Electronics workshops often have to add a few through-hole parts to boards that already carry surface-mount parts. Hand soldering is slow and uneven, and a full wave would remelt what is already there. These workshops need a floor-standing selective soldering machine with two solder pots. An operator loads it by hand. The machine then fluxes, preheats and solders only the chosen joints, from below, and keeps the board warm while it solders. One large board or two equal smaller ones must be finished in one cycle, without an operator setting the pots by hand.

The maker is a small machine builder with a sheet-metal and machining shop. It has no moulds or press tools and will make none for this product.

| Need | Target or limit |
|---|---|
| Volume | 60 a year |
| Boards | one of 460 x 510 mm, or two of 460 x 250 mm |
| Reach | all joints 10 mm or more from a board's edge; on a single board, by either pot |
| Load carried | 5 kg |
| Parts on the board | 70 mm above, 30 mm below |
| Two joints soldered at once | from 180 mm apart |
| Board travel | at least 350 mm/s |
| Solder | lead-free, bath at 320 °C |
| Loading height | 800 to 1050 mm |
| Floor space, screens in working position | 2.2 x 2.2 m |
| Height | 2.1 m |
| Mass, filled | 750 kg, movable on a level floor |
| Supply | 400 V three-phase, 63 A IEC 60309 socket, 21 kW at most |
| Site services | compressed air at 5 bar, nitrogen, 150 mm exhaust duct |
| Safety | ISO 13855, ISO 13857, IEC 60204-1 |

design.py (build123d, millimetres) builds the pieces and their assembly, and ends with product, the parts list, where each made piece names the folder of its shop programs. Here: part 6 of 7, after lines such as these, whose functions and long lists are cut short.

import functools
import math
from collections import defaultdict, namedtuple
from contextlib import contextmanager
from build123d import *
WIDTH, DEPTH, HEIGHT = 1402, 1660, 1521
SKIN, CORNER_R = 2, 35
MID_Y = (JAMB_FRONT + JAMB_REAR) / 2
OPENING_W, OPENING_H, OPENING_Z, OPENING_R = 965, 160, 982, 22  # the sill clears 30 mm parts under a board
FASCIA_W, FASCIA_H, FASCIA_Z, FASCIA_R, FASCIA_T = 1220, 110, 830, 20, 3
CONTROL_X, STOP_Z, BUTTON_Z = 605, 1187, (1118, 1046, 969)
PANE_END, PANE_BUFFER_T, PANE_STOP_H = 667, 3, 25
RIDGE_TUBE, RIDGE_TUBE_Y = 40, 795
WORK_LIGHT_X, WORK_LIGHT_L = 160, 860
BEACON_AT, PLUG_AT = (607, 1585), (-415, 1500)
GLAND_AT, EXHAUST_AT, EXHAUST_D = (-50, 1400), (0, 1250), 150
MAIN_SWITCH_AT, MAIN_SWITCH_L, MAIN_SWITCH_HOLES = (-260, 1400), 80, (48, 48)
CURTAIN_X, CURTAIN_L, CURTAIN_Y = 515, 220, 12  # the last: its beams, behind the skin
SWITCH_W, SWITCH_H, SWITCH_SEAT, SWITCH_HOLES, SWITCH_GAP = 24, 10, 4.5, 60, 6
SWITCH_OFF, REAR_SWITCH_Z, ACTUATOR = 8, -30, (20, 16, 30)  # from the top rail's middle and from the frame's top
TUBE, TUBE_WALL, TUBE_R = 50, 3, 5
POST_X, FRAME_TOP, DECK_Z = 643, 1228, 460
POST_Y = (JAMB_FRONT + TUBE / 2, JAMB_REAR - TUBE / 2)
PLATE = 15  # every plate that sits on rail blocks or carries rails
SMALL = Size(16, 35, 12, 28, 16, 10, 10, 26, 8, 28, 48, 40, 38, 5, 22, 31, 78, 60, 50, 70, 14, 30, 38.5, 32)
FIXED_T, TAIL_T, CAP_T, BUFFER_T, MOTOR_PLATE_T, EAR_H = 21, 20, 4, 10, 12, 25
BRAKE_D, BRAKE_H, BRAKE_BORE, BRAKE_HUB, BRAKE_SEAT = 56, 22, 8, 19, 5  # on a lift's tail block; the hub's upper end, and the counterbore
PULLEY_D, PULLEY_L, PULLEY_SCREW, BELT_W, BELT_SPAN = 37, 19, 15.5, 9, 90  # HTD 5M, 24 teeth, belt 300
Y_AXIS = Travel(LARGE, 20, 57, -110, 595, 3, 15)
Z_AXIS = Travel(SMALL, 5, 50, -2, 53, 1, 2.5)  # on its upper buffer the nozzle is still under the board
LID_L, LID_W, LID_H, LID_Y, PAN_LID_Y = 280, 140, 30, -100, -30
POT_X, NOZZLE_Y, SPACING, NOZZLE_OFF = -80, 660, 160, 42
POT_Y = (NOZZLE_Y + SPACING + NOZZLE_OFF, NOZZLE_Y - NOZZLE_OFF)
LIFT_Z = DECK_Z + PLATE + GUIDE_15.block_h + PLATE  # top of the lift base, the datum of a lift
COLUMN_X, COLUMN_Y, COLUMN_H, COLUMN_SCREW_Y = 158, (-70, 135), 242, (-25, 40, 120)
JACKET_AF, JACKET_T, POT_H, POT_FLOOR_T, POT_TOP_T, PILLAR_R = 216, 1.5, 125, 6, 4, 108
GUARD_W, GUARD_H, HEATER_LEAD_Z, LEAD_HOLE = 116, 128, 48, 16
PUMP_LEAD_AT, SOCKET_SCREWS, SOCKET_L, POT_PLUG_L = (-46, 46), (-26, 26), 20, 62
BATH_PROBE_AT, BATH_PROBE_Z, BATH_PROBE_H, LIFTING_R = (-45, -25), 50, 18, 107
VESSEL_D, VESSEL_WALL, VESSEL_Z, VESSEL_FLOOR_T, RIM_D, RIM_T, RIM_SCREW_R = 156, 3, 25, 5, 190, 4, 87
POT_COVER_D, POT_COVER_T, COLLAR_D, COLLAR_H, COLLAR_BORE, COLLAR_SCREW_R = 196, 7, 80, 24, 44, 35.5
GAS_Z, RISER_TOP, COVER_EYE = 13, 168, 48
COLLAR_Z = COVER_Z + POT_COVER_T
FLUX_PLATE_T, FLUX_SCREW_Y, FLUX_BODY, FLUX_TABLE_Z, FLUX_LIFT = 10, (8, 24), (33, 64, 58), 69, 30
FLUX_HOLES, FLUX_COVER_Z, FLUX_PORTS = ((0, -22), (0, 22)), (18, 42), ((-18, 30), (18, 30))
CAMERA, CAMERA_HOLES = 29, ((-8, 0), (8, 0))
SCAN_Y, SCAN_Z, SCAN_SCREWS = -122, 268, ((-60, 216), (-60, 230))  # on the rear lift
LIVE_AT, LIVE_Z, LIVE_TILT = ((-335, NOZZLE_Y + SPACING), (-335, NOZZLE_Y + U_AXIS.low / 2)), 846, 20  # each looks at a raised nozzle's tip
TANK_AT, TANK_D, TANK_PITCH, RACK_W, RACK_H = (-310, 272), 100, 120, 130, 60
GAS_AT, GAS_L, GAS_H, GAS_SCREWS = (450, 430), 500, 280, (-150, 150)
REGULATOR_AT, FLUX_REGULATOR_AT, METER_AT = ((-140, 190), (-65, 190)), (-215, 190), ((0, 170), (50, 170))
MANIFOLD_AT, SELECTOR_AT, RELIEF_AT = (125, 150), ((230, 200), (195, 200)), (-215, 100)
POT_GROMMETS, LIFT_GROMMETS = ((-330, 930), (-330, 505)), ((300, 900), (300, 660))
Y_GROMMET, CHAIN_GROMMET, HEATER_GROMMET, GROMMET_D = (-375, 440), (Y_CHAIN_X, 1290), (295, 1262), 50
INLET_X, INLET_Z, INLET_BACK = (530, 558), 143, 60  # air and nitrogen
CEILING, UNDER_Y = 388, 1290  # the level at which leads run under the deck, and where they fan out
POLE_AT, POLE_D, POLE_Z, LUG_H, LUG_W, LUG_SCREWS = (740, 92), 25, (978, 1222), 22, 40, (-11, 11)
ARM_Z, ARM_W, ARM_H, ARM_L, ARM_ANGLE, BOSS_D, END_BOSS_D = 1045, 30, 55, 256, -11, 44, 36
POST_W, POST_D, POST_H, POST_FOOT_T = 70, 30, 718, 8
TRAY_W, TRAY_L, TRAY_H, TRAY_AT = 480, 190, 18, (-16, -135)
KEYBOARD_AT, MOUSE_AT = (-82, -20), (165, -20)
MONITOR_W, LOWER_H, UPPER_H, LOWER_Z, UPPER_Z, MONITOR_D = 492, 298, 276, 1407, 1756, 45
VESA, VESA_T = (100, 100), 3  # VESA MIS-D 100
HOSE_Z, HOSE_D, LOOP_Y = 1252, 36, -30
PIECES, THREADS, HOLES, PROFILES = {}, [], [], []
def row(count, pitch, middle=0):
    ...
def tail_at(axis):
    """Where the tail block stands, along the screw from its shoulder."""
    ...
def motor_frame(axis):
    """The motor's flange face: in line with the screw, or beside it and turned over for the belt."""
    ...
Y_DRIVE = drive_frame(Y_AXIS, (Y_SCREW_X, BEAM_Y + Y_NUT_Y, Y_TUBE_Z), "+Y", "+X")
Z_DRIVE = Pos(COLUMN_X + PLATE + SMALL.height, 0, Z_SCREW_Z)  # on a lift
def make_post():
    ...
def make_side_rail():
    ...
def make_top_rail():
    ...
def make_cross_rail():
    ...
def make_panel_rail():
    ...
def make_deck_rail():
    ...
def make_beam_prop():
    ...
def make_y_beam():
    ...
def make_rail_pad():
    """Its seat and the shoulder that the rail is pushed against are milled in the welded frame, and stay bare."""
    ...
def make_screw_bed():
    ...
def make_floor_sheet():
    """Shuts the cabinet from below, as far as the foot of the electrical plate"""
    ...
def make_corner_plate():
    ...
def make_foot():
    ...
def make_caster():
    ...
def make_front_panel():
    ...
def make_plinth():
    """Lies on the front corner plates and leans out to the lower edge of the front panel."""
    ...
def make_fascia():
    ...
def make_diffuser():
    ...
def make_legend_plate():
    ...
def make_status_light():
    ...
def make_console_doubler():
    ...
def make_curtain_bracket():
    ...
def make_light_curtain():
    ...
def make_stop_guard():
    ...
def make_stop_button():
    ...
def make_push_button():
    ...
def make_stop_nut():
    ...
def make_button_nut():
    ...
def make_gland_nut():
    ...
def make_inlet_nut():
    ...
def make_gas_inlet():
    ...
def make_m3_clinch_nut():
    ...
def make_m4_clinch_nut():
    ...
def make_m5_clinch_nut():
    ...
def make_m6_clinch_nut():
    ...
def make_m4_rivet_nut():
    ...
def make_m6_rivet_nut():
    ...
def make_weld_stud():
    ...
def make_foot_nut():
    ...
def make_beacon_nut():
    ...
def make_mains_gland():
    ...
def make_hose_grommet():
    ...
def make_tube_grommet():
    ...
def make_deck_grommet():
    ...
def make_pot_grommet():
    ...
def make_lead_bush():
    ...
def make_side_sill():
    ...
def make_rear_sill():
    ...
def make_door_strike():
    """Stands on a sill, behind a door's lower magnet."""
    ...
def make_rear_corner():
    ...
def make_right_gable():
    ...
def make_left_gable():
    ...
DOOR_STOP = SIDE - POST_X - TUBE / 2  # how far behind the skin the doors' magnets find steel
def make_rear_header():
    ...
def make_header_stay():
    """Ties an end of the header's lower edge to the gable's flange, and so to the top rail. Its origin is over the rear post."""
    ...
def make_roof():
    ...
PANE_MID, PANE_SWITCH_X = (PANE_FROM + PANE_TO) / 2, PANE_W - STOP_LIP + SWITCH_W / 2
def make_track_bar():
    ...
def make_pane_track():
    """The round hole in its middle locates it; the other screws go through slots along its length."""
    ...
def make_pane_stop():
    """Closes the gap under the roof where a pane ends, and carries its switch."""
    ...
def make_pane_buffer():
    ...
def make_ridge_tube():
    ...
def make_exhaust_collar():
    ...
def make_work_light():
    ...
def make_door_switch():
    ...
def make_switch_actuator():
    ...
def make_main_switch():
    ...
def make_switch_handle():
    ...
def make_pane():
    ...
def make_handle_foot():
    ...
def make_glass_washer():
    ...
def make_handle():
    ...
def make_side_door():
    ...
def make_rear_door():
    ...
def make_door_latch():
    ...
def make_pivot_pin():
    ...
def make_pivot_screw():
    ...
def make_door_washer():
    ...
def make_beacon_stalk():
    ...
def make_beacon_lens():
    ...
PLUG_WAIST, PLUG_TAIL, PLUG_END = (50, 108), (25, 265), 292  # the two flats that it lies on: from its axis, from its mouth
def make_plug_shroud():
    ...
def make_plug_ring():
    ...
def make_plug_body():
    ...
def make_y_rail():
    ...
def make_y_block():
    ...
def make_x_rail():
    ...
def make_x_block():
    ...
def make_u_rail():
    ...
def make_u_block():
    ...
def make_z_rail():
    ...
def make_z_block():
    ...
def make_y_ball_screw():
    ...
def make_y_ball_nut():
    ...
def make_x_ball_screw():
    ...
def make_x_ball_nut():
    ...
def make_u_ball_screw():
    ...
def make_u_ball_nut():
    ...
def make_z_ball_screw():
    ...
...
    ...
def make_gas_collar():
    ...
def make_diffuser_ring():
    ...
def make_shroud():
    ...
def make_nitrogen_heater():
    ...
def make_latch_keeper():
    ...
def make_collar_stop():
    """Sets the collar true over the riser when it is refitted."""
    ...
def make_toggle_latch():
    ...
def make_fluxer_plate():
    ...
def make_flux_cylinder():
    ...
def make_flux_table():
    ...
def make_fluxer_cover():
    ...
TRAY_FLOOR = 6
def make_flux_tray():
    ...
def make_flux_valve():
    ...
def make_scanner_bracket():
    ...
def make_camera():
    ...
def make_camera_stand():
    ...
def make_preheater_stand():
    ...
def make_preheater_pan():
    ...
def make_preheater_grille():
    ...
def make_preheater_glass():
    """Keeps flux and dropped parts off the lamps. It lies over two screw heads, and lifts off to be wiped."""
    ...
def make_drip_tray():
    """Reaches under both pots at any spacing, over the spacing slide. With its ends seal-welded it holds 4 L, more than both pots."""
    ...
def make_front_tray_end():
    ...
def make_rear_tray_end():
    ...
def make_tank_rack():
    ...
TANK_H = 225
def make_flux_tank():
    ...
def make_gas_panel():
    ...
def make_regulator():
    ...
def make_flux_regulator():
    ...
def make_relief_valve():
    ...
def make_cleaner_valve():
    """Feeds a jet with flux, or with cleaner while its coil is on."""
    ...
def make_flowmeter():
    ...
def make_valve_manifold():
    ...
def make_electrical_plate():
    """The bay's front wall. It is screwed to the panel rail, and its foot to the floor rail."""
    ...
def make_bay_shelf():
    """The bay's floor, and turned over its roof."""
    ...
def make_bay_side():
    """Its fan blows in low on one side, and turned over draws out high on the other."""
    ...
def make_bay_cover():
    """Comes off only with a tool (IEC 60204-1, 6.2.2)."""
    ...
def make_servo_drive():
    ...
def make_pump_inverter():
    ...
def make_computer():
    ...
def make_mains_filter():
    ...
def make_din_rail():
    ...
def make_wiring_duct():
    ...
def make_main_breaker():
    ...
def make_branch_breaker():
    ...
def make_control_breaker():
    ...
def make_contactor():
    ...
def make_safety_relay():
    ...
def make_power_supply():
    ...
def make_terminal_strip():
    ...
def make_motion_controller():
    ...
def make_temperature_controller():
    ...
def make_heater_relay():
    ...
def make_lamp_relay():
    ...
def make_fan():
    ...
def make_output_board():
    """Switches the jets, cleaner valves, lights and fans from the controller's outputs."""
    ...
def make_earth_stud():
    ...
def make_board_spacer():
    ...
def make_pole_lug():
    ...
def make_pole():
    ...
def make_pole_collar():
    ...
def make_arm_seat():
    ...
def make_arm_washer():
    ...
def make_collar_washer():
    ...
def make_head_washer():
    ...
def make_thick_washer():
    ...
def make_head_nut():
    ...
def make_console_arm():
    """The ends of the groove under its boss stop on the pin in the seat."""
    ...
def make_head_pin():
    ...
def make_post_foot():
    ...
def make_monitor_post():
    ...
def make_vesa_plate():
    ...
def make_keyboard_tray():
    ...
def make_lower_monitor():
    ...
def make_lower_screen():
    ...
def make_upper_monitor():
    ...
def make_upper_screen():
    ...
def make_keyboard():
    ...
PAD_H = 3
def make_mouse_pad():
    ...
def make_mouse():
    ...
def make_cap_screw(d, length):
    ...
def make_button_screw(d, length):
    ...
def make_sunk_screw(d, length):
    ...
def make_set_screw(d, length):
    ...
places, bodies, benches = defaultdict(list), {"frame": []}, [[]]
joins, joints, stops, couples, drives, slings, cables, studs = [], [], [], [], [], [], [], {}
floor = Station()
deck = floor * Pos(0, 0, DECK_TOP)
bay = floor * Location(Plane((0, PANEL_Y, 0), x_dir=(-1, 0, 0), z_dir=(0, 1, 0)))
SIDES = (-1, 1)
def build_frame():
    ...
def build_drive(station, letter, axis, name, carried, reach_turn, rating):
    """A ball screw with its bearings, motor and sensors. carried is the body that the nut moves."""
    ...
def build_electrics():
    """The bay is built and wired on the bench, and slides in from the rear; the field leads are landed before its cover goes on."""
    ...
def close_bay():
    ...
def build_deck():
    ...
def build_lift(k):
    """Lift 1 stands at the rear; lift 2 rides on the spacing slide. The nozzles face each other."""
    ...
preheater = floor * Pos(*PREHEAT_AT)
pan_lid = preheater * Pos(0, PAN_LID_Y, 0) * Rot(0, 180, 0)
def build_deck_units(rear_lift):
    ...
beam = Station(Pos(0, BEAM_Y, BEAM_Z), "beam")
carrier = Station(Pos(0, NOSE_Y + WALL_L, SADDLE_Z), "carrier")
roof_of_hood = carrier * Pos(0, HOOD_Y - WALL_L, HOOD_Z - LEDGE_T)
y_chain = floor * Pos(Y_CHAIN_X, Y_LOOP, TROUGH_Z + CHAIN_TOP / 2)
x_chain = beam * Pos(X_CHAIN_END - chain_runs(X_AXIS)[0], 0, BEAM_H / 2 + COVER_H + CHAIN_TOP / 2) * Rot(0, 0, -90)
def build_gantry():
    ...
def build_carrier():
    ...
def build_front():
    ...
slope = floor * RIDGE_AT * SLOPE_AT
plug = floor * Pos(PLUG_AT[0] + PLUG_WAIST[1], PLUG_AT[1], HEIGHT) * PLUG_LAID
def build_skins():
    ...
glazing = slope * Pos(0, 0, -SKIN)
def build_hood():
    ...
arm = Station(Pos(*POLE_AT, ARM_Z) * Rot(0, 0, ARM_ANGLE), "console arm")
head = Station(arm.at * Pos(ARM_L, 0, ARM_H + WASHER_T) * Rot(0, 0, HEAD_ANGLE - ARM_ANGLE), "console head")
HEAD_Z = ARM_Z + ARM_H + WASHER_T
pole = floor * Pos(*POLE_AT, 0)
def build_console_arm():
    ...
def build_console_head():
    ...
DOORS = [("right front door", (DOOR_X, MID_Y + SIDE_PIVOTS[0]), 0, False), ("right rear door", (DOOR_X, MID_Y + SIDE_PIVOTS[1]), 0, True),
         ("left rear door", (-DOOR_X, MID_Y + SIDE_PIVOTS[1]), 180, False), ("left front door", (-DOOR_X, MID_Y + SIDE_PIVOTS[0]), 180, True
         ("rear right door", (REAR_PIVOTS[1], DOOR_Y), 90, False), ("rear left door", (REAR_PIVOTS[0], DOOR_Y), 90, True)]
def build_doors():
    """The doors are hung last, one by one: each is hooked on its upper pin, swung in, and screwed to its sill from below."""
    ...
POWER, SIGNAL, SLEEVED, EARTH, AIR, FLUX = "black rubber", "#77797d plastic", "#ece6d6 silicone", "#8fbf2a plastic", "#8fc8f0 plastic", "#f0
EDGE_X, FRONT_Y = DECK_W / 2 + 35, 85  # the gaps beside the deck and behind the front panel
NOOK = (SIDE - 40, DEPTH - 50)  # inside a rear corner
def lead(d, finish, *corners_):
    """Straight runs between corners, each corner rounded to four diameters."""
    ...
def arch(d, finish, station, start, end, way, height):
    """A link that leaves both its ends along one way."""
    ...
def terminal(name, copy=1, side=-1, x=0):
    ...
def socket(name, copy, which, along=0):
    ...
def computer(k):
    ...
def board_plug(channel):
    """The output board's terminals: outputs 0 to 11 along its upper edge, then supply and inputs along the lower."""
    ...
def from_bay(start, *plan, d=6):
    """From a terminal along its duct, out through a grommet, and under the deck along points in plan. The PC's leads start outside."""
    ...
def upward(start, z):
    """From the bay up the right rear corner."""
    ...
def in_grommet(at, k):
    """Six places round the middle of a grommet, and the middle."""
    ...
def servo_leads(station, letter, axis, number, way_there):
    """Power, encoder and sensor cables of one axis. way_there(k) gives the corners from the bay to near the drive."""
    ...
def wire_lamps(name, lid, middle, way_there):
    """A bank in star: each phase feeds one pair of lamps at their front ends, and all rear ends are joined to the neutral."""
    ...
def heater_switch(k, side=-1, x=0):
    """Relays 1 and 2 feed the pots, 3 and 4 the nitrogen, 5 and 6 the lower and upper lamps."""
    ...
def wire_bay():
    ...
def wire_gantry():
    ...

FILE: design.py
def manifold_port(k, n):
    """Valves 0 and 1 lift the front and rear fluxer, 2 works the clamps, and 3 is the dump valve."""
    return deck(GAS_AT[0] + 32 + 14 * n, GAS_AT[1] + MANIFOLD_AT[0] + row(4, 18)[k], MANIFOLD_AT[1] + 46)[1]


def cleaner_port(k, n):
    """Ports 0, 1 and 2 are jet, flux and cleaner."""
    y, z = SELECTOR_AT[k]
    return deck(GAS_AT[0] + 5 + 10 * n, GAS_AT[1] + y, z + 28)[1]


def tank_port(k, side):
    return deck(TANK_AT[0] + row(3, TANK_PITCH)[k] + 18 * side, TANK_AT[1], TANK_H)[1]


def wire_channel(k, lift, pot, fluxer):
    """One lift with its pot and fluxer; the leads stand in loops that give the lift and the spacing slide their travel."""
    def rising(grommet, n, start, z):
        x, y = in_grommet(grommet[k - 1], n)
        return [*from_bay(start, (x, y)), floor(x, y, z)]

    seat, jet, outward = pot * Rot(0, 0, (180, 0)[k - 1]), fluxer.of(f"fluxer {k}"), (1, -1)[k - 1]
    servo_leads(lift * Z_DRIVE, "Z", Z_AXIS, 3 + k, lambda n, start: rising(LIFT_GROMMETS, n, start, (720, 760, 570)[n]))
    wall, z = -JACKET_AF / 2, HEATER_LEAD_Z
    for d, n, start, y, level in ((7, 0, socket("Pump inverter", k, 0), 4, 810), (8, 2, heater_switch(k, 1), -4, 830)):
        lead(d, SLEEVED, *rising(POT_GROMMETS, n, start, level), seat(wall - POT_PLUG_L - 35, y - (0, 45)[k - 1], z + 60), seat(wall - POT_PLUG_L - 35, y, z), seat(wall - POT_PLUG_L, y, z))
    lead(5, SLEEVED, seat(wall, 0, z - 4), seat(wall + 10, 0, z - 4), seat(wall + 10, 0, POT_FLOOR_T + 12), seat(*PUMP_LEAD_AT, POT_FLOOR_T + 12), seat(*PUMP_LEAD_AT, -30), seat(-31, 31, -30))
    lead(5, SLEEVED, seat(wall, 0, z + 2), seat(-VESSEL_D / 2 - 10, 0, z + 2))
    lead(3, EARTH, seat(wall - 10, 0, z + 13), seat(wall - 25, 0, z + 22), studs[f"pot {k}"](0, 0, 13), studs[f"pot {k}"](0, 0, 0))
    (x, y), z = BATH_PROBE_AT, COLLAR_Z + BATH_PROBE_H - 5
    lead(3, SLEEVED, *rising(POT_GROMMETS, 1, terminal("Temperature controller", side=1, x=17 + 11 * k), 760), seat(-170, 135 * outward, 100),
         pot(x, -135, 100), pot(x, -135, z), pot(x, y - 4, z))
    end, z = outward * (COLLAR_D / 2 + 192 - NOZZLE_OFF), COLLAR_Z + GAS_Z
    lead(6, SLEEVED, *rising(POT_GROMMETS, 4, heater_switch(k + 2, 1), 780), seat(-70, end - 40 * outward, z), seat(-12, end - 40 * outward, z))
    meter = deck(GAS_AT[0] + 15, GAS_AT[1] + METER_AT[2 - k][0], METER_AT[0][1] + 65)[1]
    lead(6, AIR, floor(*meter), floor(meter.X, meter.Y, 785), floor(265, meter.Y, 785), floor(265, POT_Y[k - 1] + end + 50 * outward, 785),
         seat(0, end + 50 * outward, 98), seat(0, end + 50 * outward, z), seat(0, end, z))
    for n, tank in ((1, tank_port(k - 1, 1)), (2, tank_port(2, 1))):
        port, level = cleaner_port(k - 1, n), 745 + 6 * k
        lead(4, FLUX, floor(*tank), floor(tank.X, tank.Y, level), floor(port.X, tank.Y, level), floor(port.X, port.Y, level), floor(*port))
    valve_z, port = FLUX_TABLE_Z + TRAY_FLOOR + 14, cleaner_port(k - 1, 0)
    lead(4, FLUX, floor(*port), floor(port.X, port.Y, 765), floor(380, port.Y, 765), fluxer(160, 0, -5), jet(60, 0, valve_z), jet(7.5, 0, valve_z))
    lead(4, POWER, *rising(LIFT_GROMMETS, 3, board_plug(k + 1), 770), fluxer(160, 0, 3), jet(60, 0, valve_z + 8), jet(7.5, 0, valve_z + 8))
    lead(3, SIGNAL, *rising(LIFT_GROMMETS, 4, terminal("Motion controller", x=10 * k), 780), fluxer(70, FLUX_PORTS[0][0], 33), fluxer(FLUX_BODY[0] / 2, FLUX_PORTS[0][0], 33))
    for n, (y, z) in enumerate(FLUX_PORTS):
        port = manifold_port(2 - k, n)
        lead(4, AIR, floor(*port), floor(port.X, port.Y, 775), floor(400, port.Y, 775), fluxer(90, y, z - 1), fluxer(FLUX_BODY[0] / 2, y, z - 1))


def wire_deck():
    gas = deck * Pos(*GAS_AT)
    wire_lamps("preheater", pan_lid, -PAN_LID_Y, [*from_bay(heater_switch(5, 1), HEATER_GROMMET), floor(*HEATER_GROMMET, 700)])
    scan = (POT_X + COLUMN_X + PLATE - CAMERA / 2, POT_Y[0] + SCAN_Y)
    for k, (at, z, grommet, level) in enumerate(((scan, LIFT_Z + SCAN_Z, LIFT_GROMMETS[1], 735), *[(at, LIVE_Z, grommet, 510) for at, grommet in zip(LIVE_AT, POT_GROMMETS)])):
        way = in_grommet(grommet, 5)
        beside = [floor(at[0] + 32, way[1], level), floor(at[0] + 32, at[1], level)] if k else []
        lead(5, SIGNAL, *from_bay(computer(3 + k), way), floor(*way, level), *beside, floor(*at, level), floor(*at, z - CAMERA / 2))
    for x, (y, z) in zip(INLET_X, REGULATOR_AT):
        lead(8, AIR, floor(x, DEPTH - 18, INLET_Z), floor(x, DEPTH - INLET_BACK, INLET_Z), floor(x, DEPTH - INLET_BACK, CEILING), floor(EDGE_X, POST_Y[1] - 40, CEILING),
             floor(EDGE_X, GAS_AT[1] + y - 19, CEILING), gas(EDGE_X - GAS_AT[0], y - 19, 50), gas(45, y - 19, 50), gas(45, y - 19, z - 28))
    air, nitrogen, low = [gas(45, y + 19, z + 28)[1] for y, z in (*REGULATOR_AT, FLUX_REGULATOR_AT)]
    y, z = RELIEF_AT
    lead(6, AIR, gas(12, y, FLUX_REGULATOR_AT[1] - 28), gas(12, y, z + 28))
    for d, start, end in ((6, air, manifold_port(3, 1)), (4, manifold_port(3, 0), low - Vector(0, 38, 0)), (4, low, tank_port(2, -1))):
        lead(d, AIR, floor(*start), floor(start.X, start.Y, 768), floor(end.X, end.Y, 768), floor(*end))
    for k in (0, 1):
        arch(4, AIR, floor, tank_port(k, -1), tank_port(k + 1, -1), "+Z", 45)
        y, z = METER_AT[k]
        lead(6, AIR, floor(*nitrogen), floor(nitrogen.X, nitrogen.Y, 740), gas(90, y, 276), gas(90, y, 60), gas(15, y, 60), gas(15, y, z - 65))
    (y, z), (y1, z1), (y2, _) = MANIFOLD_AT, *SELECTOR_AT
    coils = ((7, terminal("Motion controller", x=70), y - 15, z - 35), (4, terminal("Safety relay", 2, x=-15), y + 27, z - 35), (3, board_plug(0), y1, z1 - 28), (3, board_plug(1), y2, z1 - 28))
    for d, start, y, z in coils:
        lead(d, SIGNAL, *from_bay(start, (EDGE_X, UNDER_Y), (EDGE_X, GAS_AT[1] + y)), gas(EDGE_X - GAS_AT[0], y, 50), gas(12, y, 50), gas(12, y, z))


def wire_cabinet():
    x, z = GLAND_AT
    tail = plug(0, 0, PLUG_END)[1]
    switch_x, back = MAIN_SWITCH_AT[0], DEPTH - SKIN - MAIN_SWITCH_L
    lead(20, POWER, plug(0, 0, PLUG_END), floor(x, tail.Y, tail.Z - 8), floor(x, DEPTH + 95, tail.Z - 8), floor(x, DEPTH + 95, z), floor(x, back - 90, z),
         floor(switch_x, back - 90, z), floor(switch_x, back, z))
    lead(20, POWER, floor(switch_x - 35, NOOK[1], z), floor(-NOOK[0], NOOK[1], z), floor(-NOOK[0], NOOK[1], CEILING),
         *from_bay(terminal("Main breaker", side=1), (-EDGE_X, UNDER_Y), (-EDGE_X, NOOK[1]), d=20)[::-1])
    for s in SIDES:
        def forward(start, x):
            return from_bay(start, (s * EDGE_X, UNDER_Y), (s * EDGE_X, FRONT_Y), (s * x, FRONT_Y))
        x, safety, guards = s * CONTROL_X, terminal("Safety relay", 1, 1, 15 * s), terminal("Safety relay", 2, 1, 15 * s)
        lead(6, SIGNAL, *forward(safety, CONTROL_X), floor(x, FRONT_Y, STOP_Z), floor(x, 42, STOP_Z))
        lead(6, SIGNAL, *forward(terminal("Motion controller", x=40 + 5 * s), CONTROL_X - 15), floor(x, FRONT_Y - 15, BUTTON_Z[1]), floor(x, 32, BUTTON_Z[1]))
        arch(4, SIGNAL, floor, (x, 32, BUTTON_Z[1] + 4), (x, 32, BUTTON_Z[0] - 4), "+Y", 25)
        reset = terminal("Safety relay", SIDES.index(s) + 1, 1, -11)  # the lowest buttons: on the left after a stop, on the right after loading or a guard
        for start, z in ((reset, BUTTON_Z[2] + 3), (board_plug(4), BUTTON_Z[2] - 3)):  # its contact, and its ring light
            lead(4, SIGNAL, *forward(start, CONTROL_X - 25), floor(x, FRONT_Y - 25, z), floor(x, 32, z))
        x = s * (CURTAIN_X - 13)
        lead(5, POWER, *forward(guards, CURTAIN_X - 13), floor(x, FRONT_Y, OPENING_Z - 70), floor(x, SKIN + CURTAIN_Y + 10, OPENING_Z - 70))
        x, y, z = s * (POST_X + SWITCH_OFF), POST_Y[1] - 50, FRAME_TOP - TUBE - SWITCH_H / 2
        lead(5, SIGNAL, *from_bay(guards, (s * EDGE_X, UNDER_Y), (s * EDGE_X, y)), floor(s * EDGE_X, y, 520), floor(x, y, 600), floor(x, y, z), floor(x, MID_Y + SWITCH_HOLES / 2 + 8, z))
    lead(5, SIGNAL, *from_bay(board_plug(5), (300, FRONT_Y)), floor(300, FRONT_Y, FASCIA_Z), floor(300, SKIN + 12, FASCIA_Z))
    guards, y, z = terminal("Safety relay", 2, 1, 8), DEPTH - DOOR_STOP + SWITCH_H / 2, FRAME_TOP + REAR_SWITCH_Z + 9
    lead(5, SIGNAL, *upward(guards, 1130), floor(480, NOOK[1], 1130), floor(420, y, 1130), floor(420, y, z + 4), floor(140, y, z + 4), floor(SWITCH_HOLES / 2 + 8, y, z))
    z = HEIGHT - SKIN - RIDGE_TUBE - 15
    for s in SIDES:
        switch = glazing * Pos(s * PANE_SWITCH_X, PANE_MID, -PANE_STOP_H - SWITCH_H / 2)
        lead(5, SIGNAL, *upward(guards, z - 25), floor(EDGE_X, NOOK[1], z - 25), floor(EDGE_X, RIDGE_TUBE_Y + 60, z - 25), floor(s * PANE_SWITCH_X, RIDGE_TUBE_Y + 10, z - 25),
             switch(0, 300, 0), switch(0, SWITCH_HOLES / 2 + 8, 0))
    lead(5, POWER, *upward(board_plug(6), z), floor(EDGE_X, NOOK[1] - 10, z), floor(EDGE_X, POST_Y[1] - 40, z), floor(NOOK[0], RIDGE_TUBE_Y, z), floor(WORK_LIGHT_X + WORK_LIGHT_L / 2, RIDGE_TUBE_Y, z))
    lead(6, POWER, *upward(board_plug(7), 1360), floor(*BEACON_AT, 1440), floor(*BEACON_AT, HEIGHT + 24))


def wire_console():
    """Two hoses bring power and video to the upper monitor, and the lower one hangs on that; a third lead goes to its USB sockets."""
    def along_arm(start, y, z):
        return [*from_bay(start, (EDGE_X, UNDER_Y), (EDGE_X, POLE_AT[1] + y)), floor(EDGE_X, POLE_AT[1] + y, 700), floor(POST_X, POLE_AT[1] + y, 900),
                floor(POST_X, POLE_AT[1] + y, HOSE_Z + z), floor(POLE_AT[0] + 25, POLE_AT[1] + y, HOSE_Z + z), arm(110, y, ARM_H + 26 + z), head(-75, y - 8, 26 + z)]

    back, upper, lower = -POST_D / 2 - VESA_T, UPPER_Z - HEAD_Z, LOWER_Z - HEAD_Z
    for s, start in zip(SIDES, (computer(7), terminal("Control breaker", x=9))):
        lead(14, POWER, *along_arm(start, 7.2 * s, 0), head(-45, LOOP_Y, 28), head(8 * s, LOOP_Y, 50), head(64 * s, LOOP_Y, 125), head(70 * s, 20, 200),
             head(66 * s, 20, upper - 75), head(66 * s, back, upper - 75))
    lead(8, POWER, *along_arm(computer(6), 0, 9), head(-24, LOOP_Y, 60), head(-24, LOOP_Y, -38), head(24, LOOP_Y, -38), head(24, LOOP_Y, 70),
         head(88, back + 30, 150), head(88, back + 30, lower - 80), head(88, back, lower - 80))
    lead(7, POWER, head(100, back, upper - 60), head(100, back + 30, upper - 60), head(45, back + 30, upper - 130), head(45, back + 30, lower + 130), head(100, back + 30, lower + 60), head(100, back, lower + 60))
    desk = head * Pos(*TRAY_AT, POST_FOOT_T + SKIN)
    hub = [head(80, back + 20, 130), head(80, back + 20, lower - 70), head(80, back, lower - 70)]
    lead(3.5, POWER, desk(KEYBOARD_AT[0] + 60, KEYBOARD_AT[1] + 64, 14), desk(-20, 75, 14), desk(40, 80, 50), desk(100, 60, 62), desk(110, 40, 20), desk(50, 70, 24), *hub)
    lead(3, POWER, desk(MOUSE_AT[0], MOUSE_AT[1] + 55, PAD_H + 10), desk(160, 70, 16), desk(90, 70, 58), desk(50, 55, 30), desk(125, 80, 30), *hub)


def wire_earths():
    """Each door has a hanging loop at its hinge. Deck, floor, plinth, sills, rear corners and the bay's walls are earthed through their screws."""
    ways = [terminal("Terminal strip", 1, 1, x) for x in row(9, 8, 80)]
    for (name, *_), start in zip(DOORS, ways):
        tip, inner, outer = [studs[name](0, 0, z)[1] for z in (0, 100, 25)]
        lead(4, EARTH, *from_bay(start, (inner.X, UNDER_Y), (inner.X, inner.Y)), floor(inner.X, inner.Y, 260), (name, Vector(outer.X, outer.Y, 260)), (name, outer), (name, tip))
    tip = studs["frame"](0, 0, 0)[1]
    lead(5, EARTH, *from_bay(ways[6], (tip.X, tip.Y)), floor(*tip))
    tip = studs["front panel"](0, 0, 0)[1]
    lead(4, EARTH, *from_bay(ways[7], (tip.X, FRONT_Y)), floor(*tip))
    tip = studs["hood"](0, 0, 0)[1]
    lead(4, EARTH, *upward(ways[8], tip.Z), floor(tip.X, NOOK[1], tip.Z), floor(*tip))
    lead(3, EARTH, head(70, 20, 200), head(30, 50, 150), studs["console"](0, 0, 25), studs["console"](0, 0, 0))

def wire_brake(lift):
    """From the motor's power socket, whose brake cores it shares, to the brake on the lift's screw."""
    screw = lift * Z_DRIVE
    motor, level = screw * motor_frame(Z_AXIS), tail_at(Z_AXIS) + TAIL_T + BRAKE_H / 2
    x, z = SMALL.frame / 2 + SOCKET_H, MOTOR_SOCKETS[0] - MOTOR_L["Z"]
    lead(3, POWER, motor(x, 8, z), motor(x + 12, 8, z), motor(x + 12, BELT_SPAN, z), screw(x + 12, 0, level), screw(BRAKE_D / 2, 0, level))


def build_machine():
    build_frame()
    build_deck()
    build_electrics()
    build_drive(floor * Y_DRIVE, "Y", Y_AXIS, "Y", "beam", 90, (2.39, 400))
    channels = [build_lift(k) for k in (1, 2)]
    build_deck_units(channels[0][0])
    build_gantry()
    build_carrier()
    build_front()
    build_console_arm()
    close_bay()
    build_skins()
    build_hood()
    build_doors()
    build_console_head()
    wire_bay()
    wire_gantry()
    for k, channel in enumerate(channels, 1):
        wire_channel(k, *channel)
    wire_deck()
    wire_cabinet()
    wire_console()
    wire_earths()
    for lift, _, _ in channels:
        wire_brake(lift)
    return channels


if __name__ == "__main__":
    channels = build_machine()
    assembly = Compound(children=[
        *[at * make_post() for at in places["Post"]],  # Post
        *[at * make_side_rail() for at in places["Side rail"]],  # Side rail
        *[at * make_top_rail() for at in places["Top rail"]],  # Top rail
        *[at * make_cross_rail() for at in places["Cross rail"]],  # Cross rail
        *[at * make_deck_rail() for at in places["Deck rail"]],  # Deck rail
        places["Panel rail"][0] * make_panel_rail(),  # Panel rail-1
        *[at * make_beam_prop() for at in places["Beam prop"]],  # Beam prop
        *[at * make_y_beam() for at in places["Y beam"]],  # Y beam
        *[at * make_rail_pad() for at in places["Rail pad"]],  # Rail pad
        places["Screw bed"][0] * make_screw_bed(),  # Screw bed-1
        *[at * make_corner_plate() for at in places["Corner plate"]],  # Corner plate
        *[at * make_weld_stud() for at in places["Weld stud"]],  # Weld stud
        *[at * make_m6_rivet_nut() for at in places["M6 rivet nut"]],  # M6 rivet nut
        *[at * make_m4_rivet_nut() for at in places["M4 rivet nut"]],  # M4 rivet nut
        places["Floor sheet"][0] * make_floor_sheet(),  # Floor sheet-1
        *[at * make_caster() for at in places["Caster"]],  # Caster
        places["Plinth"][0] * make_plinth(),  # Plinth-1
        *[at * make_foot() for at in places["Foot"]],  # Foot
        *[at * make_foot_nut() for at in places["Foot nut"]],  # Foot nut
        places["Process plate"][0] * make_process_plate(),  # Process plate-1
        *[at * make_u_rail() for at in places["U rail"]],  # U rail
        *[at * make_u_block() for at in places["U block"]],  # U block
        *[at * make_lift_riser() for at in places["Lift riser"]],  # Lift riser
        places["U ball screw"][0] * make_u_ball_screw(),  # U ball screw-1
        places["U ball nut"][0] * make_u_ball_nut(),  # U ball nut-1
        *[at * make_small_nut_bracket() for at in places["Small nut bracket"]],  # Small nut bracket
        *[at * make_small_buffer() for at in places["Small buffer"]],  # Small buffer
        *[at * make_small_bearing_cap() for at in places["Small bearing cap"]],  # Small bearing cap
        *[at * make_small_pair_outer() for at in places["Small pair outer"]],  # Small pair outer
        *[at * make_small_pair_inner() for at in places["Small pair inner"]],  # Small pair inner
        *[at * make_small_fixed_block() for at in places["Small fixed block"]],  # Small fixed block
        *[at * make_small_lock_nut() for at in places["Small lock nut"]],  # Small lock nut
        *[at * make_small_tail_block() for at in places["Small tail block"]],  # Small tail block
        *[at * make_small_tail_outer() for at in places["Small tail outer"]],  # Small tail outer
        *[at * make_small_tail_inner() for at in places["Small tail inner"]],  # Small tail inner
        *[at * make_small_circlip() for at in places["Small circlip"]],  # Small circlip
        *[at * make_small_coupling() for at in places["Small coupling"]],  # Small coupling
        *[at * make_small_motor_plate() for at in places["Small motor plate"]],  # Small motor plate
        places["U motor"][0] * make_u_motor(),  # U motor-1
        places["U rotor"][0] * make_u_rotor(),  # U rotor-1
        *[at * make_limit_sensor() for at in places["Limit sensor"]],  # Limit sensor
        places["Deck"][0] * make_deck(),  # Deck-1
        *[at * make_deck_grommet() for at in places["Deck grommet"]],  # Deck grommet
        places["Electrical plate"][0] * make_electrical_plate(),  # Electrical plate-1
        *[at * make_bay_shelf() for at in places["Bay shelf"]],  # Bay shelf
        *[at * make_m4_clinch_nut() for at in places["M4 clinch nut"]],  # M4 clinch nut
        *[at * make_bay_side() for at in places["Bay side"]],  # Bay side
        *[at * make_fan() for at in places["Fan"]],  # Fan
        *[at * make_din_rail() for at in places["Din rail"]],  # Din rail
        *[at * make_wiring_duct() for at in places["Wiring duct"]],  # Wiring duct
        *[at * make_servo_drive() for at in places["Servo drive"]],  # Servo drive
        *[at * make_pump_inverter() for at in places["Pump inverter"]],  # Pump inverter
        places["Computer"][0] * make_computer(),  # Computer-1
        places["Mains filter"][0] * make_mains_filter(),  # Mains filter-1
        *[at * make_board_spacer() for at in places["Board spacer"]],  # Board spacer
        places["Output board"][0] * make_output_board(),  # Output board-1
        places["Earth stud"][0] * make_earth_stud(),  # Earth stud-1
        places["Main breaker"][0] * make_main_breaker(),  # Main breaker-1
        *[at * make_branch_breaker() for at in places["Branch breaker"]],  # Branch breaker
        places["Control breaker"][0] * make_control_breaker(),  # Control breaker-1
        *[at * make_contactor() for at in places["Contactor"]],  # Contactor
        *[at * make_safety_relay() for at in places["Safety relay"]],  # Safety relay
        places["Power supply"][0] * make_power_supply(),  # Power supply-1
        places["Motion controller"][0] * make_motion_controller(),  # Motion controller-1
        places["Temperature controller"][0] * make_temperature_controller(),  # Temperature controller-1
        *[at * make_heater_relay() for at in places["Heater relay"]],  # Heater relay
        *[at * make_lamp_relay() for at in places["Lamp relay"]],  # Lamp relay
        places["Terminal strip"][0] * make_terminal_strip(),  # Terminal strip-1
        places["Y ball screw"][0] * make_y_ball_screw(),  # Y ball screw-1
        places["Y ball nut"][0] * make_y_ball_nut(),  # Y ball nut-1
        places["Large nut bracket"][0] * make_large_nut_bracket(),  # Large nut bracket-1
        *[at * make_large_buffer() for at in places["Large buffer"]],  # Large buffer
        places["Large bearing cap"][0] * make_large_bearing_cap(),  # Large bearing cap-1
        places["Large pair outer"][0] * make_large_pair_outer(),  # Large pair outer-1
        places["Large pair inner"][0] * make_large_pair_inner(),  # Large pair inner-1
        places["Large fixed block"][0] * make_large_fixed_block(),  # Large fixed block-1
        places["Large lock nut"][0] * make_large_lock_nut(),  # Large lock nut-1
        places["Large tail block"][0] * make_large_tail_block(),  # Large tail block-1
        places["Large tail outer"][0] * make_large_tail_outer(),  # Large tail outer-1
        places["Large tail inner"][0] * make_large_tail_inner(),  # Large tail inner-1
        places["Large circlip"][0] * make_large_circlip(),  # Large circlip-1
        places["Large coupling"][0] * make_large_coupling(),  # Large coupling-1
        places["Large motor plate"][0] * make_large_motor_plate(),  # Large motor plate-1
        places["Y motor"][0] * make_y_motor(),  # Y motor-1
        places["Y rotor"][0] * make_y_rotor(),  # Y rotor-1
        *[at * make_lift_base() for at in places["Lift base"]],  # Lift base
        *[at * make_lift_column() for at in places["Lift column"]],  # Lift column
        *[at * make_column_stay() for at in places["Column stay"]],  # Column stay
        *[at * make_z_rail() for at in places["Z rail"]],  # Z rail
        *[at * make_z_block() for at in places["Z block"]],  # Z block
        *[at * make_z_ball_screw() for at in places["Z ball screw"]],  # Z ball screw
        *[at * make_z_ball_nut() for at in places["Z ball nut"]],  # Z ball nut
        *[at * make_screw_brake() for at in places["Screw brake"]],  # Screw brake
        *[at * make_brake_hub() for at in places["Brake hub"]],  # Brake hub
        *[at * make_screw_key() for at in places["Screw key"]],  # Screw key
        *[at * make_screw_pulley() for at in places["Screw pulley"]],  # Screw pulley
        *[at * make_z_motor() for at in places["Z motor"]],  # Z motor
        *[at * make_z_rotor() for at in places["Z rotor"]],  # Z rotor
        *[at * make_motor_key() for at in places["Motor key"]],  # Motor key
        *[at * make_motor_pulley() for at in places["Motor pulley"]],  # Motor pulley
        *[at * make_lift_belt() for at in places["Lift belt"]],  # Lift belt
        *[at * make_lift_slide() for at in places["Lift slide"]],  # Lift slide
        *[at * make_cradle() for at in places["Cradle"]],  # Cradle
        *[at * make_spring_pin() for at in places["Spring pin"]],  # Spring pin
        *[at * make_cradle_gusset() for at in places["Cradle gusset"]],  # Cradle gusset
        *[at * make_pot_floor() for at in places["Pot floor"]],  # Pot floor
        *[at * make_pot_jacket() for at in places["Pot jacket"]],  # Pot jacket
        *[at * make_m3_clinch_nut() for at in places["M3 clinch nut"]],  # M3 clinch nut
        *[at * make_pump_guard() for at in places["Pump guard"]],  # Pump guard
        *[at * make_pot_socket() for at in places["Pot socket"]],  # Pot socket
        *[at * make_pot_plug() for at in places["Pot plug"]],  # Pot plug
        *[at * make_lead_bush() for at in places["Lead bush"]],  # Lead bush
        *[at * make_pot_pillar() for at in places["Pot pillar"]],  # Pot pillar
        *[at * make_pump_stator() for at in places["Pump stator"]],  # Pump stator
        *[at * make_pot_insulation() for at in places["Pot insulation"]],  # Pot insulation
        *[at * make_vessel_floor() for at in places["Vessel floor"]],  # Vessel floor
        *[at * make_pump_duct() for at in places["Pump duct"]],  # Pump duct
        *[at * make_duct_cap() for at in places["Duct cap"]],  # Duct cap
        *[at * make_crossover_seat() for at in places["Crossover seat"]],  # Crossover seat
        *[at * make_vessel_wall() for at in places["Vessel wall"]],  # Vessel wall
        *[at * make_vessel_rim() for at in places["Vessel rim"]],  # Vessel rim
        *[at * make_pot_top() for at in places["Pot top"]],  # Pot top
        *[at * make_band_heater() for at in places["Band heater"]],  # Band heater
        *[at * make_crossover_block() for at in places["Crossover block"]],  # Crossover block
        *[at * make_pump_core() for at in places["Pump core"]],  # Pump core
        *[at * make_crossover_plug() for at in places["Crossover plug"]],  # Crossover plug
        *[at * make_riser() for at in places["Riser"]],  # Riser
        *[at * make_crossover_screw() for at in places["Crossover screw"]],  # Crossover screw
        *[at * make_nozzle() for at in places["Nozzle"]],  # Nozzle
        *[at * make_pot_cover() for at in places["Pot cover"]],  # Pot cover
        *[at * make_bath_probe() for at in places["Bath probe"]],  # Bath probe
        *[at * make_diffuser_ring() for at in places["Diffuser ring"]],  # Diffuser ring
        *[at * make_gas_collar() for at in places["Gas collar"]],  # Gas collar
        *[at * make_nitrogen_heater() for at in places["Nitrogen heater"]],  # Nitrogen heater
        *[at * make_collar_stop() for at in places["Collar stop"]],  # Collar stop
        *[at * make_latch_keeper() for at in places["Latch keeper"]],  # Latch keeper
        *[at * make_toggle_latch() for at in places["Toggle latch"]],  # Toggle latch
        *[at * make_shroud() for at in places["Shroud"]],  # Shroud
        *[at * make_fluxer_plate() for at in places["Fluxer plate"]],  # Fluxer plate
        *[at * make_flux_cylinder() for at in places["Flux cylinder"]],  # Flux cylinder
        *[at * make_flux_table() for at in places["Flux table"]],  # Flux table
        *[at * make_fluxer_cover() for at in places["Fluxer cover"]],  # Fluxer cover
        *[at * make_flux_tray() for at in places["Flux tray"]],  # Flux tray
        *[at * make_flux_valve() for at in places["Flux valve"]],  # Flux valve
        places["Drip tray"][0] * make_drip_tray(),  # Drip tray-1
        places["Front tray end"][0] * make_front_tray_end(),  # Front tray end-1
        places["Rear tray end"][0] * make_rear_tray_end(),  # Rear tray end-1
        places["Scanner bracket"][0] * make_scanner_bracket(),  # Scanner bracket-1
        *[at * make_camera() for at in places["Camera"]],  # Camera
        *[at * make_preheater_stand() for at in places["Preheater stand"]],  # Preheater stand
        *[at * make_m5_clinch_nut() for at in places["M5 clinch nut"]],  # M5 clinch nut
        places["Preheater pan"][0] * make_preheater_pan(),  # Preheater pan-1
        *[at * make_lamp_cutout() for at in places["Lamp cutout"]],  # Lamp cutout
        *[at * make_terminal_lid() for at in places["Terminal lid"]],  # Terminal lid
        *[at * make_pot_grommet() for at in places["Pot grommet"]],  # Pot grommet
        *[at * make_infrared_lamp() for at in places["Infrared lamp"]],  # Infrared lamp
        places["Preheater grille"][0] * make_preheater_grille(),  # Preheater grille-1
        places["Preheater glass"][0] * make_preheater_glass(),  # Preheater glass-1
        places["Tank rack"][0] * make_tank_rack(),  # Tank rack-1
        *[at * make_flux_tank() for at in places["Flux tank"]],  # Flux tank
        places["Gas panel"][0] * make_gas_panel(),  # Gas panel-1
        *[at * make_regulator() for at in places["Regulator"]],  # Regulator
        places["Flux regulator"][0] * make_flux_regulator(),  # Flux regulator-1
        *[at * make_flowmeter() for at in places["Flowmeter"]],  # Flowmeter
        places["Valve manifold"][0] * make_valve_manifold(),  # Valve manifold-1
        *[at * make_cleaner_valve() for at in places["Cleaner valve"]],  # Cleaner valve
        places["Relief valve"][0] * make_relief_valve(),  # Relief valve-1
        *[at * make_camera_stand() for at in places["Camera stand"]],  # Camera stand
        places["Chain trough"][0] * make_chain_trough(),  # Chain trough-1
        *[at * make_y_rail() for at in places["Y rail"]],  # Y rail
        *[at * make_y_block() for at in places["Y block"]],  # Y block
        *[at * make_front_bellows() for at in places["Front bellows"]],  # Front bellows
        *[at * make_rear_bellows() for at in places["Rear bellows"]],  # Rear bellows
        places["Y chain"][0] * make_y_chain(),  # Y chain-1
        *[at * make_y_chain_end() for at in places["Y chain end"]],  # Y chain end
        places["Left beam foot"][0] * make_left_beam_foot(),  # Left beam foot-1
        places["Right beam foot"][0] * make_right_beam_foot(),  # Right beam foot-1
        places["X beam"][0] * make_x_beam(),  # X beam-1
        *[at * make_x_rail() for at in places["X rail"]],  # X rail
        *[at * make_x_block() for at in places["X block"]],  # X block
        places["X ball screw"][0] * make_x_ball_screw(),  # X ball screw-1
        places["X ball nut"][0] * make_x_ball_nut(),  # X ball nut-1
        places["X motor"][0] * make_x_motor(),  # X motor-1
        places["X rotor"][0] * make_x_rotor(),  # X rotor-1
        places["Saddle"][0] * make_saddle(),  # Saddle-1
        places["Chain hanger"][0] * make_chain_hanger(),  # Chain hanger-1
        places["Screw cover"][0] * make_screw_cover(),  # Screw cover-1
        places["X chain"][0] * make_x_chain(),  # X chain-1
        *[at * make_x_chain_end() for at in places["X chain end"]],  # X chain end
        places["Chain mast"][0] * make_chain_mast(),  # Chain mast-1
        *[at * make_carrier_wall() for at in places["Carrier wall"]],  # Carrier wall
        places["Left ledge"][0] * make_left_ledge(),  # Left ledge-1
        *[at * make_clamp_cylinder() for at in places["Clamp cylinder"]],  # Clamp cylinder
        *[at * make_clamp_rod() for at in places["Clamp rod"]],  # Clamp rod
        *[at * make_clamp_finger() for at in places["Clamp finger"]],  # Clamp finger
        *[at * make_locating_pin() for at in places["Locating pin"]],  # Locating pin
        places["Probe block"][0] * make_probe_block(),  # Probe block-1
        places["Probe pin"][0] * make_probe_pin(),  # Probe pin-1
        places["Right ledge"][0] * make_right_ledge(),  # Right ledge-1
        places["Top heater hood"][0] * make_top_heater_hood(),  # Top heater hood-1
        places["Fixture divider"][0] * make_fixture_divider(),  # Fixture divider-1
        places["Fixture bar"][0] * make_fixture_bar(),  # Fixture bar-1
        places["Datum side"][0] * make_datum_side(),  # Datum side-1
        places["Fixture side"][0] * make_fixture_side(),  # Fixture side-1
        places["Front bar"][0] * make_front_bar(),  # Front bar-1
        *[at * make_work_board() for at in places["Work board"]],  # Work board
        *[at * make_board_clip() for at in places["Board clip"]],  # Board clip
        *[at * make_clip_spring() for at in places["Clip spring"]],  # Clip spring
        *[at * make_clip_post() for at in places["Clip post"]],  # Clip post
        places["Front panel"][0] * make_front_panel(),  # Front panel-1
        places["Console doubler"][0] * make_console_doubler(),  # Console doubler-1
        *[at * make_curtain_bracket() for at in places["Curtain bracket"]],  # Curtain bracket
        *[at * make_light_curtain() for at in places["Light curtain"]],  # Light curtain
        places["Fascia"][0] * make_fascia(),  # Fascia-1
        places["Diffuser"][0] * make_diffuser(),  # Diffuser-1
        places["Status light"][0] * make_status_light(),  # Status light-1
        *[at * make_legend_plate() for at in places["Legend plate"]],  # Legend plate
        *[at * make_stop_guard() for at in places["Stop guard"]],  # Stop guard
        *[at * make_stop_button() for at in places["Stop button"]],  # Stop button
        *[at * make_stop_nut() for at in places["Stop nut"]],  # Stop nut
        *[at * make_push_button() for at in places["Push button"]],  # Push button
        *[at * make_button_nut() for at in places["Button nut"]],  # Button nut
        places["Hose grommet"][0] * make_hose_grommet(),  # Hose grommet-1
        places["Pole"][0] * make_pole(),  # Pole-1
        places["Arm seat"][0] * make_arm_seat(),  # Arm seat-1
        places["Swing pin"][0] * make_swing_pin(),  # Swing pin-1
        places["Arm washer"][0] * make_arm_washer(),  # Arm washer-1
        places["Console arm"][0] * make_console_arm(),  # Console arm-1
        places["Collar washer"][0] * make_collar_washer(),  # Collar washer-1
        places["Pole collar"][0] * make_pole_collar(),  # Pole collar-1
        *[at * make_pole_lug() for at in places["Pole lug"]],  # Pole lug
        *[at * make_cross_pin() for at in places["Cross pin"]],  # Cross pin
        places["Bay cover"][0] * make_bay_cover(),  # Bay cover-1
        *[at * make_side_sill() for at in places["Side sill"]],  # Side sill
        *[at * make_door_strike() for at in places["Door strike"]],  # Door strike
        *[at * make_rear_corner() for at in places["Rear corner"]],  # Rear corner
        *[at * make_door_switch() for at in places["Door switch"]],  # Door switch
        places["Rear sill"][0] * make_rear_sill(),  # Rear sill-1
        *[at * make_tube_grommet() for at in places["Tube grommet"]],  # Tube grommet
        *[at * make_gas_inlet() for at in places["Gas inlet"]],  # Gas inlet
        *[at * make_inlet_nut() for at in places["Inlet nut"]],  # Inlet nut
        places["Roof"][0] * make_roof(),  # Roof-1
        places["Ridge tube"][0] * make_ridge_tube(),  # Ridge tube-1
        *[at * make_pane_stop() for at in places["Pane stop"]],  # Pane stop
        *[at * make_track_bar() for at in places["Track bar"]],  # Track bar
        places["Rear header"][0] * make_rear_header(),  # Rear header-1
        places["Left gable"][0] * make_left_gable(),  # Left gable-1
        *[at * make_m6_clinch_nut() for at in places["M6 clinch nut"]],  # M6 clinch nut
        places["Right gable"][0] * make_right_gable(),  # Right gable-1
        places["Exhaust collar"][0] * make_exhaust_collar(),  # Exhaust collar-1
        *[at * make_header_stay() for at in places["Header stay"]],  # Header stay
        *[at * make_pane_buffer() for at in places["Pane buffer"]],  # Pane buffer
        *[at * make_pane() for at in places["Pane"]],  # Pane
        *[at * make_handle_foot() for at in places["Handle foot"]],  # Handle foot
        *[at * make_handle() for at in places["Handle"]],  # Handle
        *[at * make_glass_washer() for at in places["Glass washer"]],  # Glass washer
        *[at * make_switch_actuator() for at in places["Switch actuator"]],  # Switch actuator
        *[at * make_pane_track() for at in places["Pane track"]],  # Pane track
        places["Work light"][0] * make_work_light(),  # Work light-1
        places["Main switch"][0] * make_main_switch(),  # Main switch-1
        places["Switch handle"][0] * make_switch_handle(),  # Switch handle-1
        places["Beacon stalk"][0] * make_beacon_stalk(),  # Beacon stalk-1
        places["Beacon lens"][0] * make_beacon_lens(),  # Beacon lens-1
        places["Beacon nut"][0] * make_beacon_nut(),  # Beacon nut-1
        places["Mains gland"][0] * make_mains_gland(),  # Mains gland-1
        places["Gland nut"][0] * make_gland_nut(),  # Gland nut-1
        places["Plug body"][0] * make_plug_body(),  # Plug body-1
        places["Plug ring"][0] * make_plug_ring(),  # Plug ring-1
        places["Plug shroud"][0] * make_plug_shroud(),  # Plug shroud-1
        *[at * make_pivot_pin() for at in places["Pivot pin"]],  # Pivot pin
        *[at * make_side_door() for at in places["Side door"]],  # Side door
        *[at * make_door_washer() for at in places["Door washer"]],  # Door washer
        *[at * make_pivot_screw() for at in places["Pivot screw"]],  # Pivot screw
        *[at * make_door_latch() for at in places["Door latch"]],  # Door latch
        *[at * make_rear_door() for at in places["Rear door"]],  # Rear door
        places["Head washer"][0] * make_head_washer(),  # Head washer-1
        places["Post foot"][0] * make_post_foot(),  # Post foot-1
        places["Head pin"][0] * make_head_pin(),  # Head pin-1
        places["Monitor post"][0] * make_monitor_post(),  # Monitor post-1
        *[at * make_vesa_plate() for at in places["Vesa plate"]],  # Vesa plate
        places["Keyboard tray"][0] * make_keyboard_tray(),  # Keyboard tray-1
        places["Thick washer"][0] * make_thick_washer(),  # Thick washer-1
        places["Head nut"][0] * make_head_nut(),  # Head nut-1
        places["Lower monitor"][0] * make_lower_monitor(),  # Lower monitor-1
        places["Lower screen"][0] * make_lower_screen(),  # Lower screen-1
        places["Upper monitor"][0] * make_upper_monitor(),  # Upper monitor-1
        places["Upper screen"][0] * make_upper_screen(),  # Upper screen-1
        places["Keyboard"][0] * make_keyboard(),  # Keyboard-1
        places["Mouse pad"][0] * make_mouse_pad(),  # Mouse pad-1
        places["Mouse"][0] * make_mouse(),  # Mouse-1
        *[at * make_button_screw(3, 5) for at in places["Button screw M3x5"]],  # Button screw M3x5
        *[at * make_button_screw(3, 6) for at in places["Button screw M3x6"]],  # Button screw M3x6
        *[at * make_button_screw(4, 6) for at in places["Button screw M4x6"]],  # Button screw M4x6
        *[at * make_button_screw(4, 8) for at in places["Button screw M4x8"]],  # Button screw M4x8
        *[at * make_button_screw(4, 10) for at in places["Button screw M4x10"]],  # Button screw M4x10
        *[at * make_button_screw(4, 12) for at in places["Button screw M4x12"]],  # Button screw M4x12
        *[at * make_button_screw(4, 20) for at in places["Button screw M4x20"]],  # Button screw M4x20
        *[at * make_button_screw(4, 25) for at in places["Button screw M4x25"]],  # Button screw M4x25
        *[at * make_button_screw(5, 8) for at in places["Button screw M5x8"]],  # Button screw M5x8
        *[at * make_button_screw(6, 10) for at in places["Button screw M6x10"]],  # Button screw M6x10
        *[at * make_button_screw(6, 16) for at in places["Button screw M6x16"]],  # Button screw M6x16
        *[at * make_cap_screw(3, 5) for at in places["Cap screw M3x5"]],  # Cap screw M3x5
        *[at * make_cap_screw(3, 8) for at in places["Cap screw M3x8"]],  # Cap screw M3x8
        *[at * make_cap_screw(3, 25) for at in places["Cap screw M3x25"]],  # Cap screw M3x25
        *[at * make_cap_screw(3, 35) for at in places["Cap screw M3x35"]],  # Cap screw M3x35
        *[at * make_cap_screw(4, 8) for at in places["Cap screw M4x8"]],  # Cap screw M4x8
        *[at * make_cap_screw(4, 10) for at in places["Cap screw M4x10"]],  # Cap screw M4x10
        *[at * make_cap_screw(4, 12) for at in places["Cap screw M4x12"]],  # Cap screw M4x12
        *[at * make_cap_screw(4, 14) for at in places["Cap screw M4x14"]],  # Cap screw M4x14
        *[at * make_cap_screw(4, 16) for at in places["Cap screw M4x16"]],  # Cap screw M4x16
        *[at * make_cap_screw(4, 20) for at in places["Cap screw M4x20"]],  # Cap screw M4x20
        *[at * make_cap_screw(4, 25) for at in places["Cap screw M4x25"]],  # Cap screw M4x25
        *[at * make_cap_screw(4, 30) for at in places["Cap screw M4x30"]],  # Cap screw M4x30
        *[at * make_cap_screw(4, 40) for at in places["Cap screw M4x40"]],  # Cap screw M4x40
        *[at * make_cap_screw(5, 8) for at in places["Cap screw M5x8"]],  # Cap screw M5x8
        *[at * make_cap_screw(5, 12) for at in places["Cap screw M5x12"]],  # Cap screw M5x12
        *[at * make_cap_screw(5, 14) for at in places["Cap screw M5x14"]],  # Cap screw M5x14
        *[at * make_cap_screw(5, 16) for at in places["Cap screw M5x16"]],  # Cap screw M5x16
        *[at * make_cap_screw(5, 20) for at in places["Cap screw M5x20"]],  # Cap screw M5x20
        *[at * make_cap_screw(6, 8) for at in places["Cap screw M6x8"]],  # Cap screw M6x8
        *[at * make_cap_screw(6, 10) for at in places["Cap screw M6x10"]],  # Cap screw M6x10
        *[at * make_cap_screw(6, 12) for at in places["Cap screw M6x12"]],  # Cap screw M6x12
        *[at * make_cap_screw(6, 20) for at in places["Cap screw M6x20"]],  # Cap screw M6x20
        *[at * make_cap_screw(6, 25) for at in places["Cap screw M6x25"]],  # Cap screw M6x25
        *[at * make_cap_screw(6, 30) for at in places["Cap screw M6x30"]],  # Cap screw M6x30
        *[at * make_cap_screw(6, 35) for at in places["Cap screw M6x35"]],  # Cap screw M6x35
        *[at * make_cap_screw(8, 20) for at in places["Cap screw M8x20"]],  # Cap screw M8x20
        *[at * make_cap_screw(8, 30) for at in places["Cap screw M8x30"]],  # Cap screw M8x30
        *[at * make_set_screw(4, 8) for at in places["Set screw M4x8"]],  # Set screw M4x8
        *[at * make_set_screw(6, 6) for at in places["Set screw M6x6"]],  # Set screw M6x6
        *[at * make_sunk_screw(4, 8) for at in places["Sunk screw M4x8"]],  # Sunk screw M4x8
        *[at * make_sunk_screw(4, 12) for at in places["Sunk screw M4x12"]],  # Sunk screw M4x12
        *[at * make_sunk_screw(4, 16) for at in places["Sunk screw M4x16"]],  # Sunk screw M4x16
        *[at * make_sunk_screw(4, 20) for at in places["Sunk screw M4x20"]],  # Sunk screw M4x20
        *[at * make_sunk_screw(5, 12) for at in places["Sunk screw M5x12"]],  # Sunk screw M5x12
    ])
    product = {
        "name": "Ultra-i2 offline selective soldering machine",
        "yearly": 60,
        "pieces": PIECES,
        "bodies": bodies,
        "joins": joins,
        "joints": joints,
        "stops": stops,
        "couples": couples,
        "drives": drives,
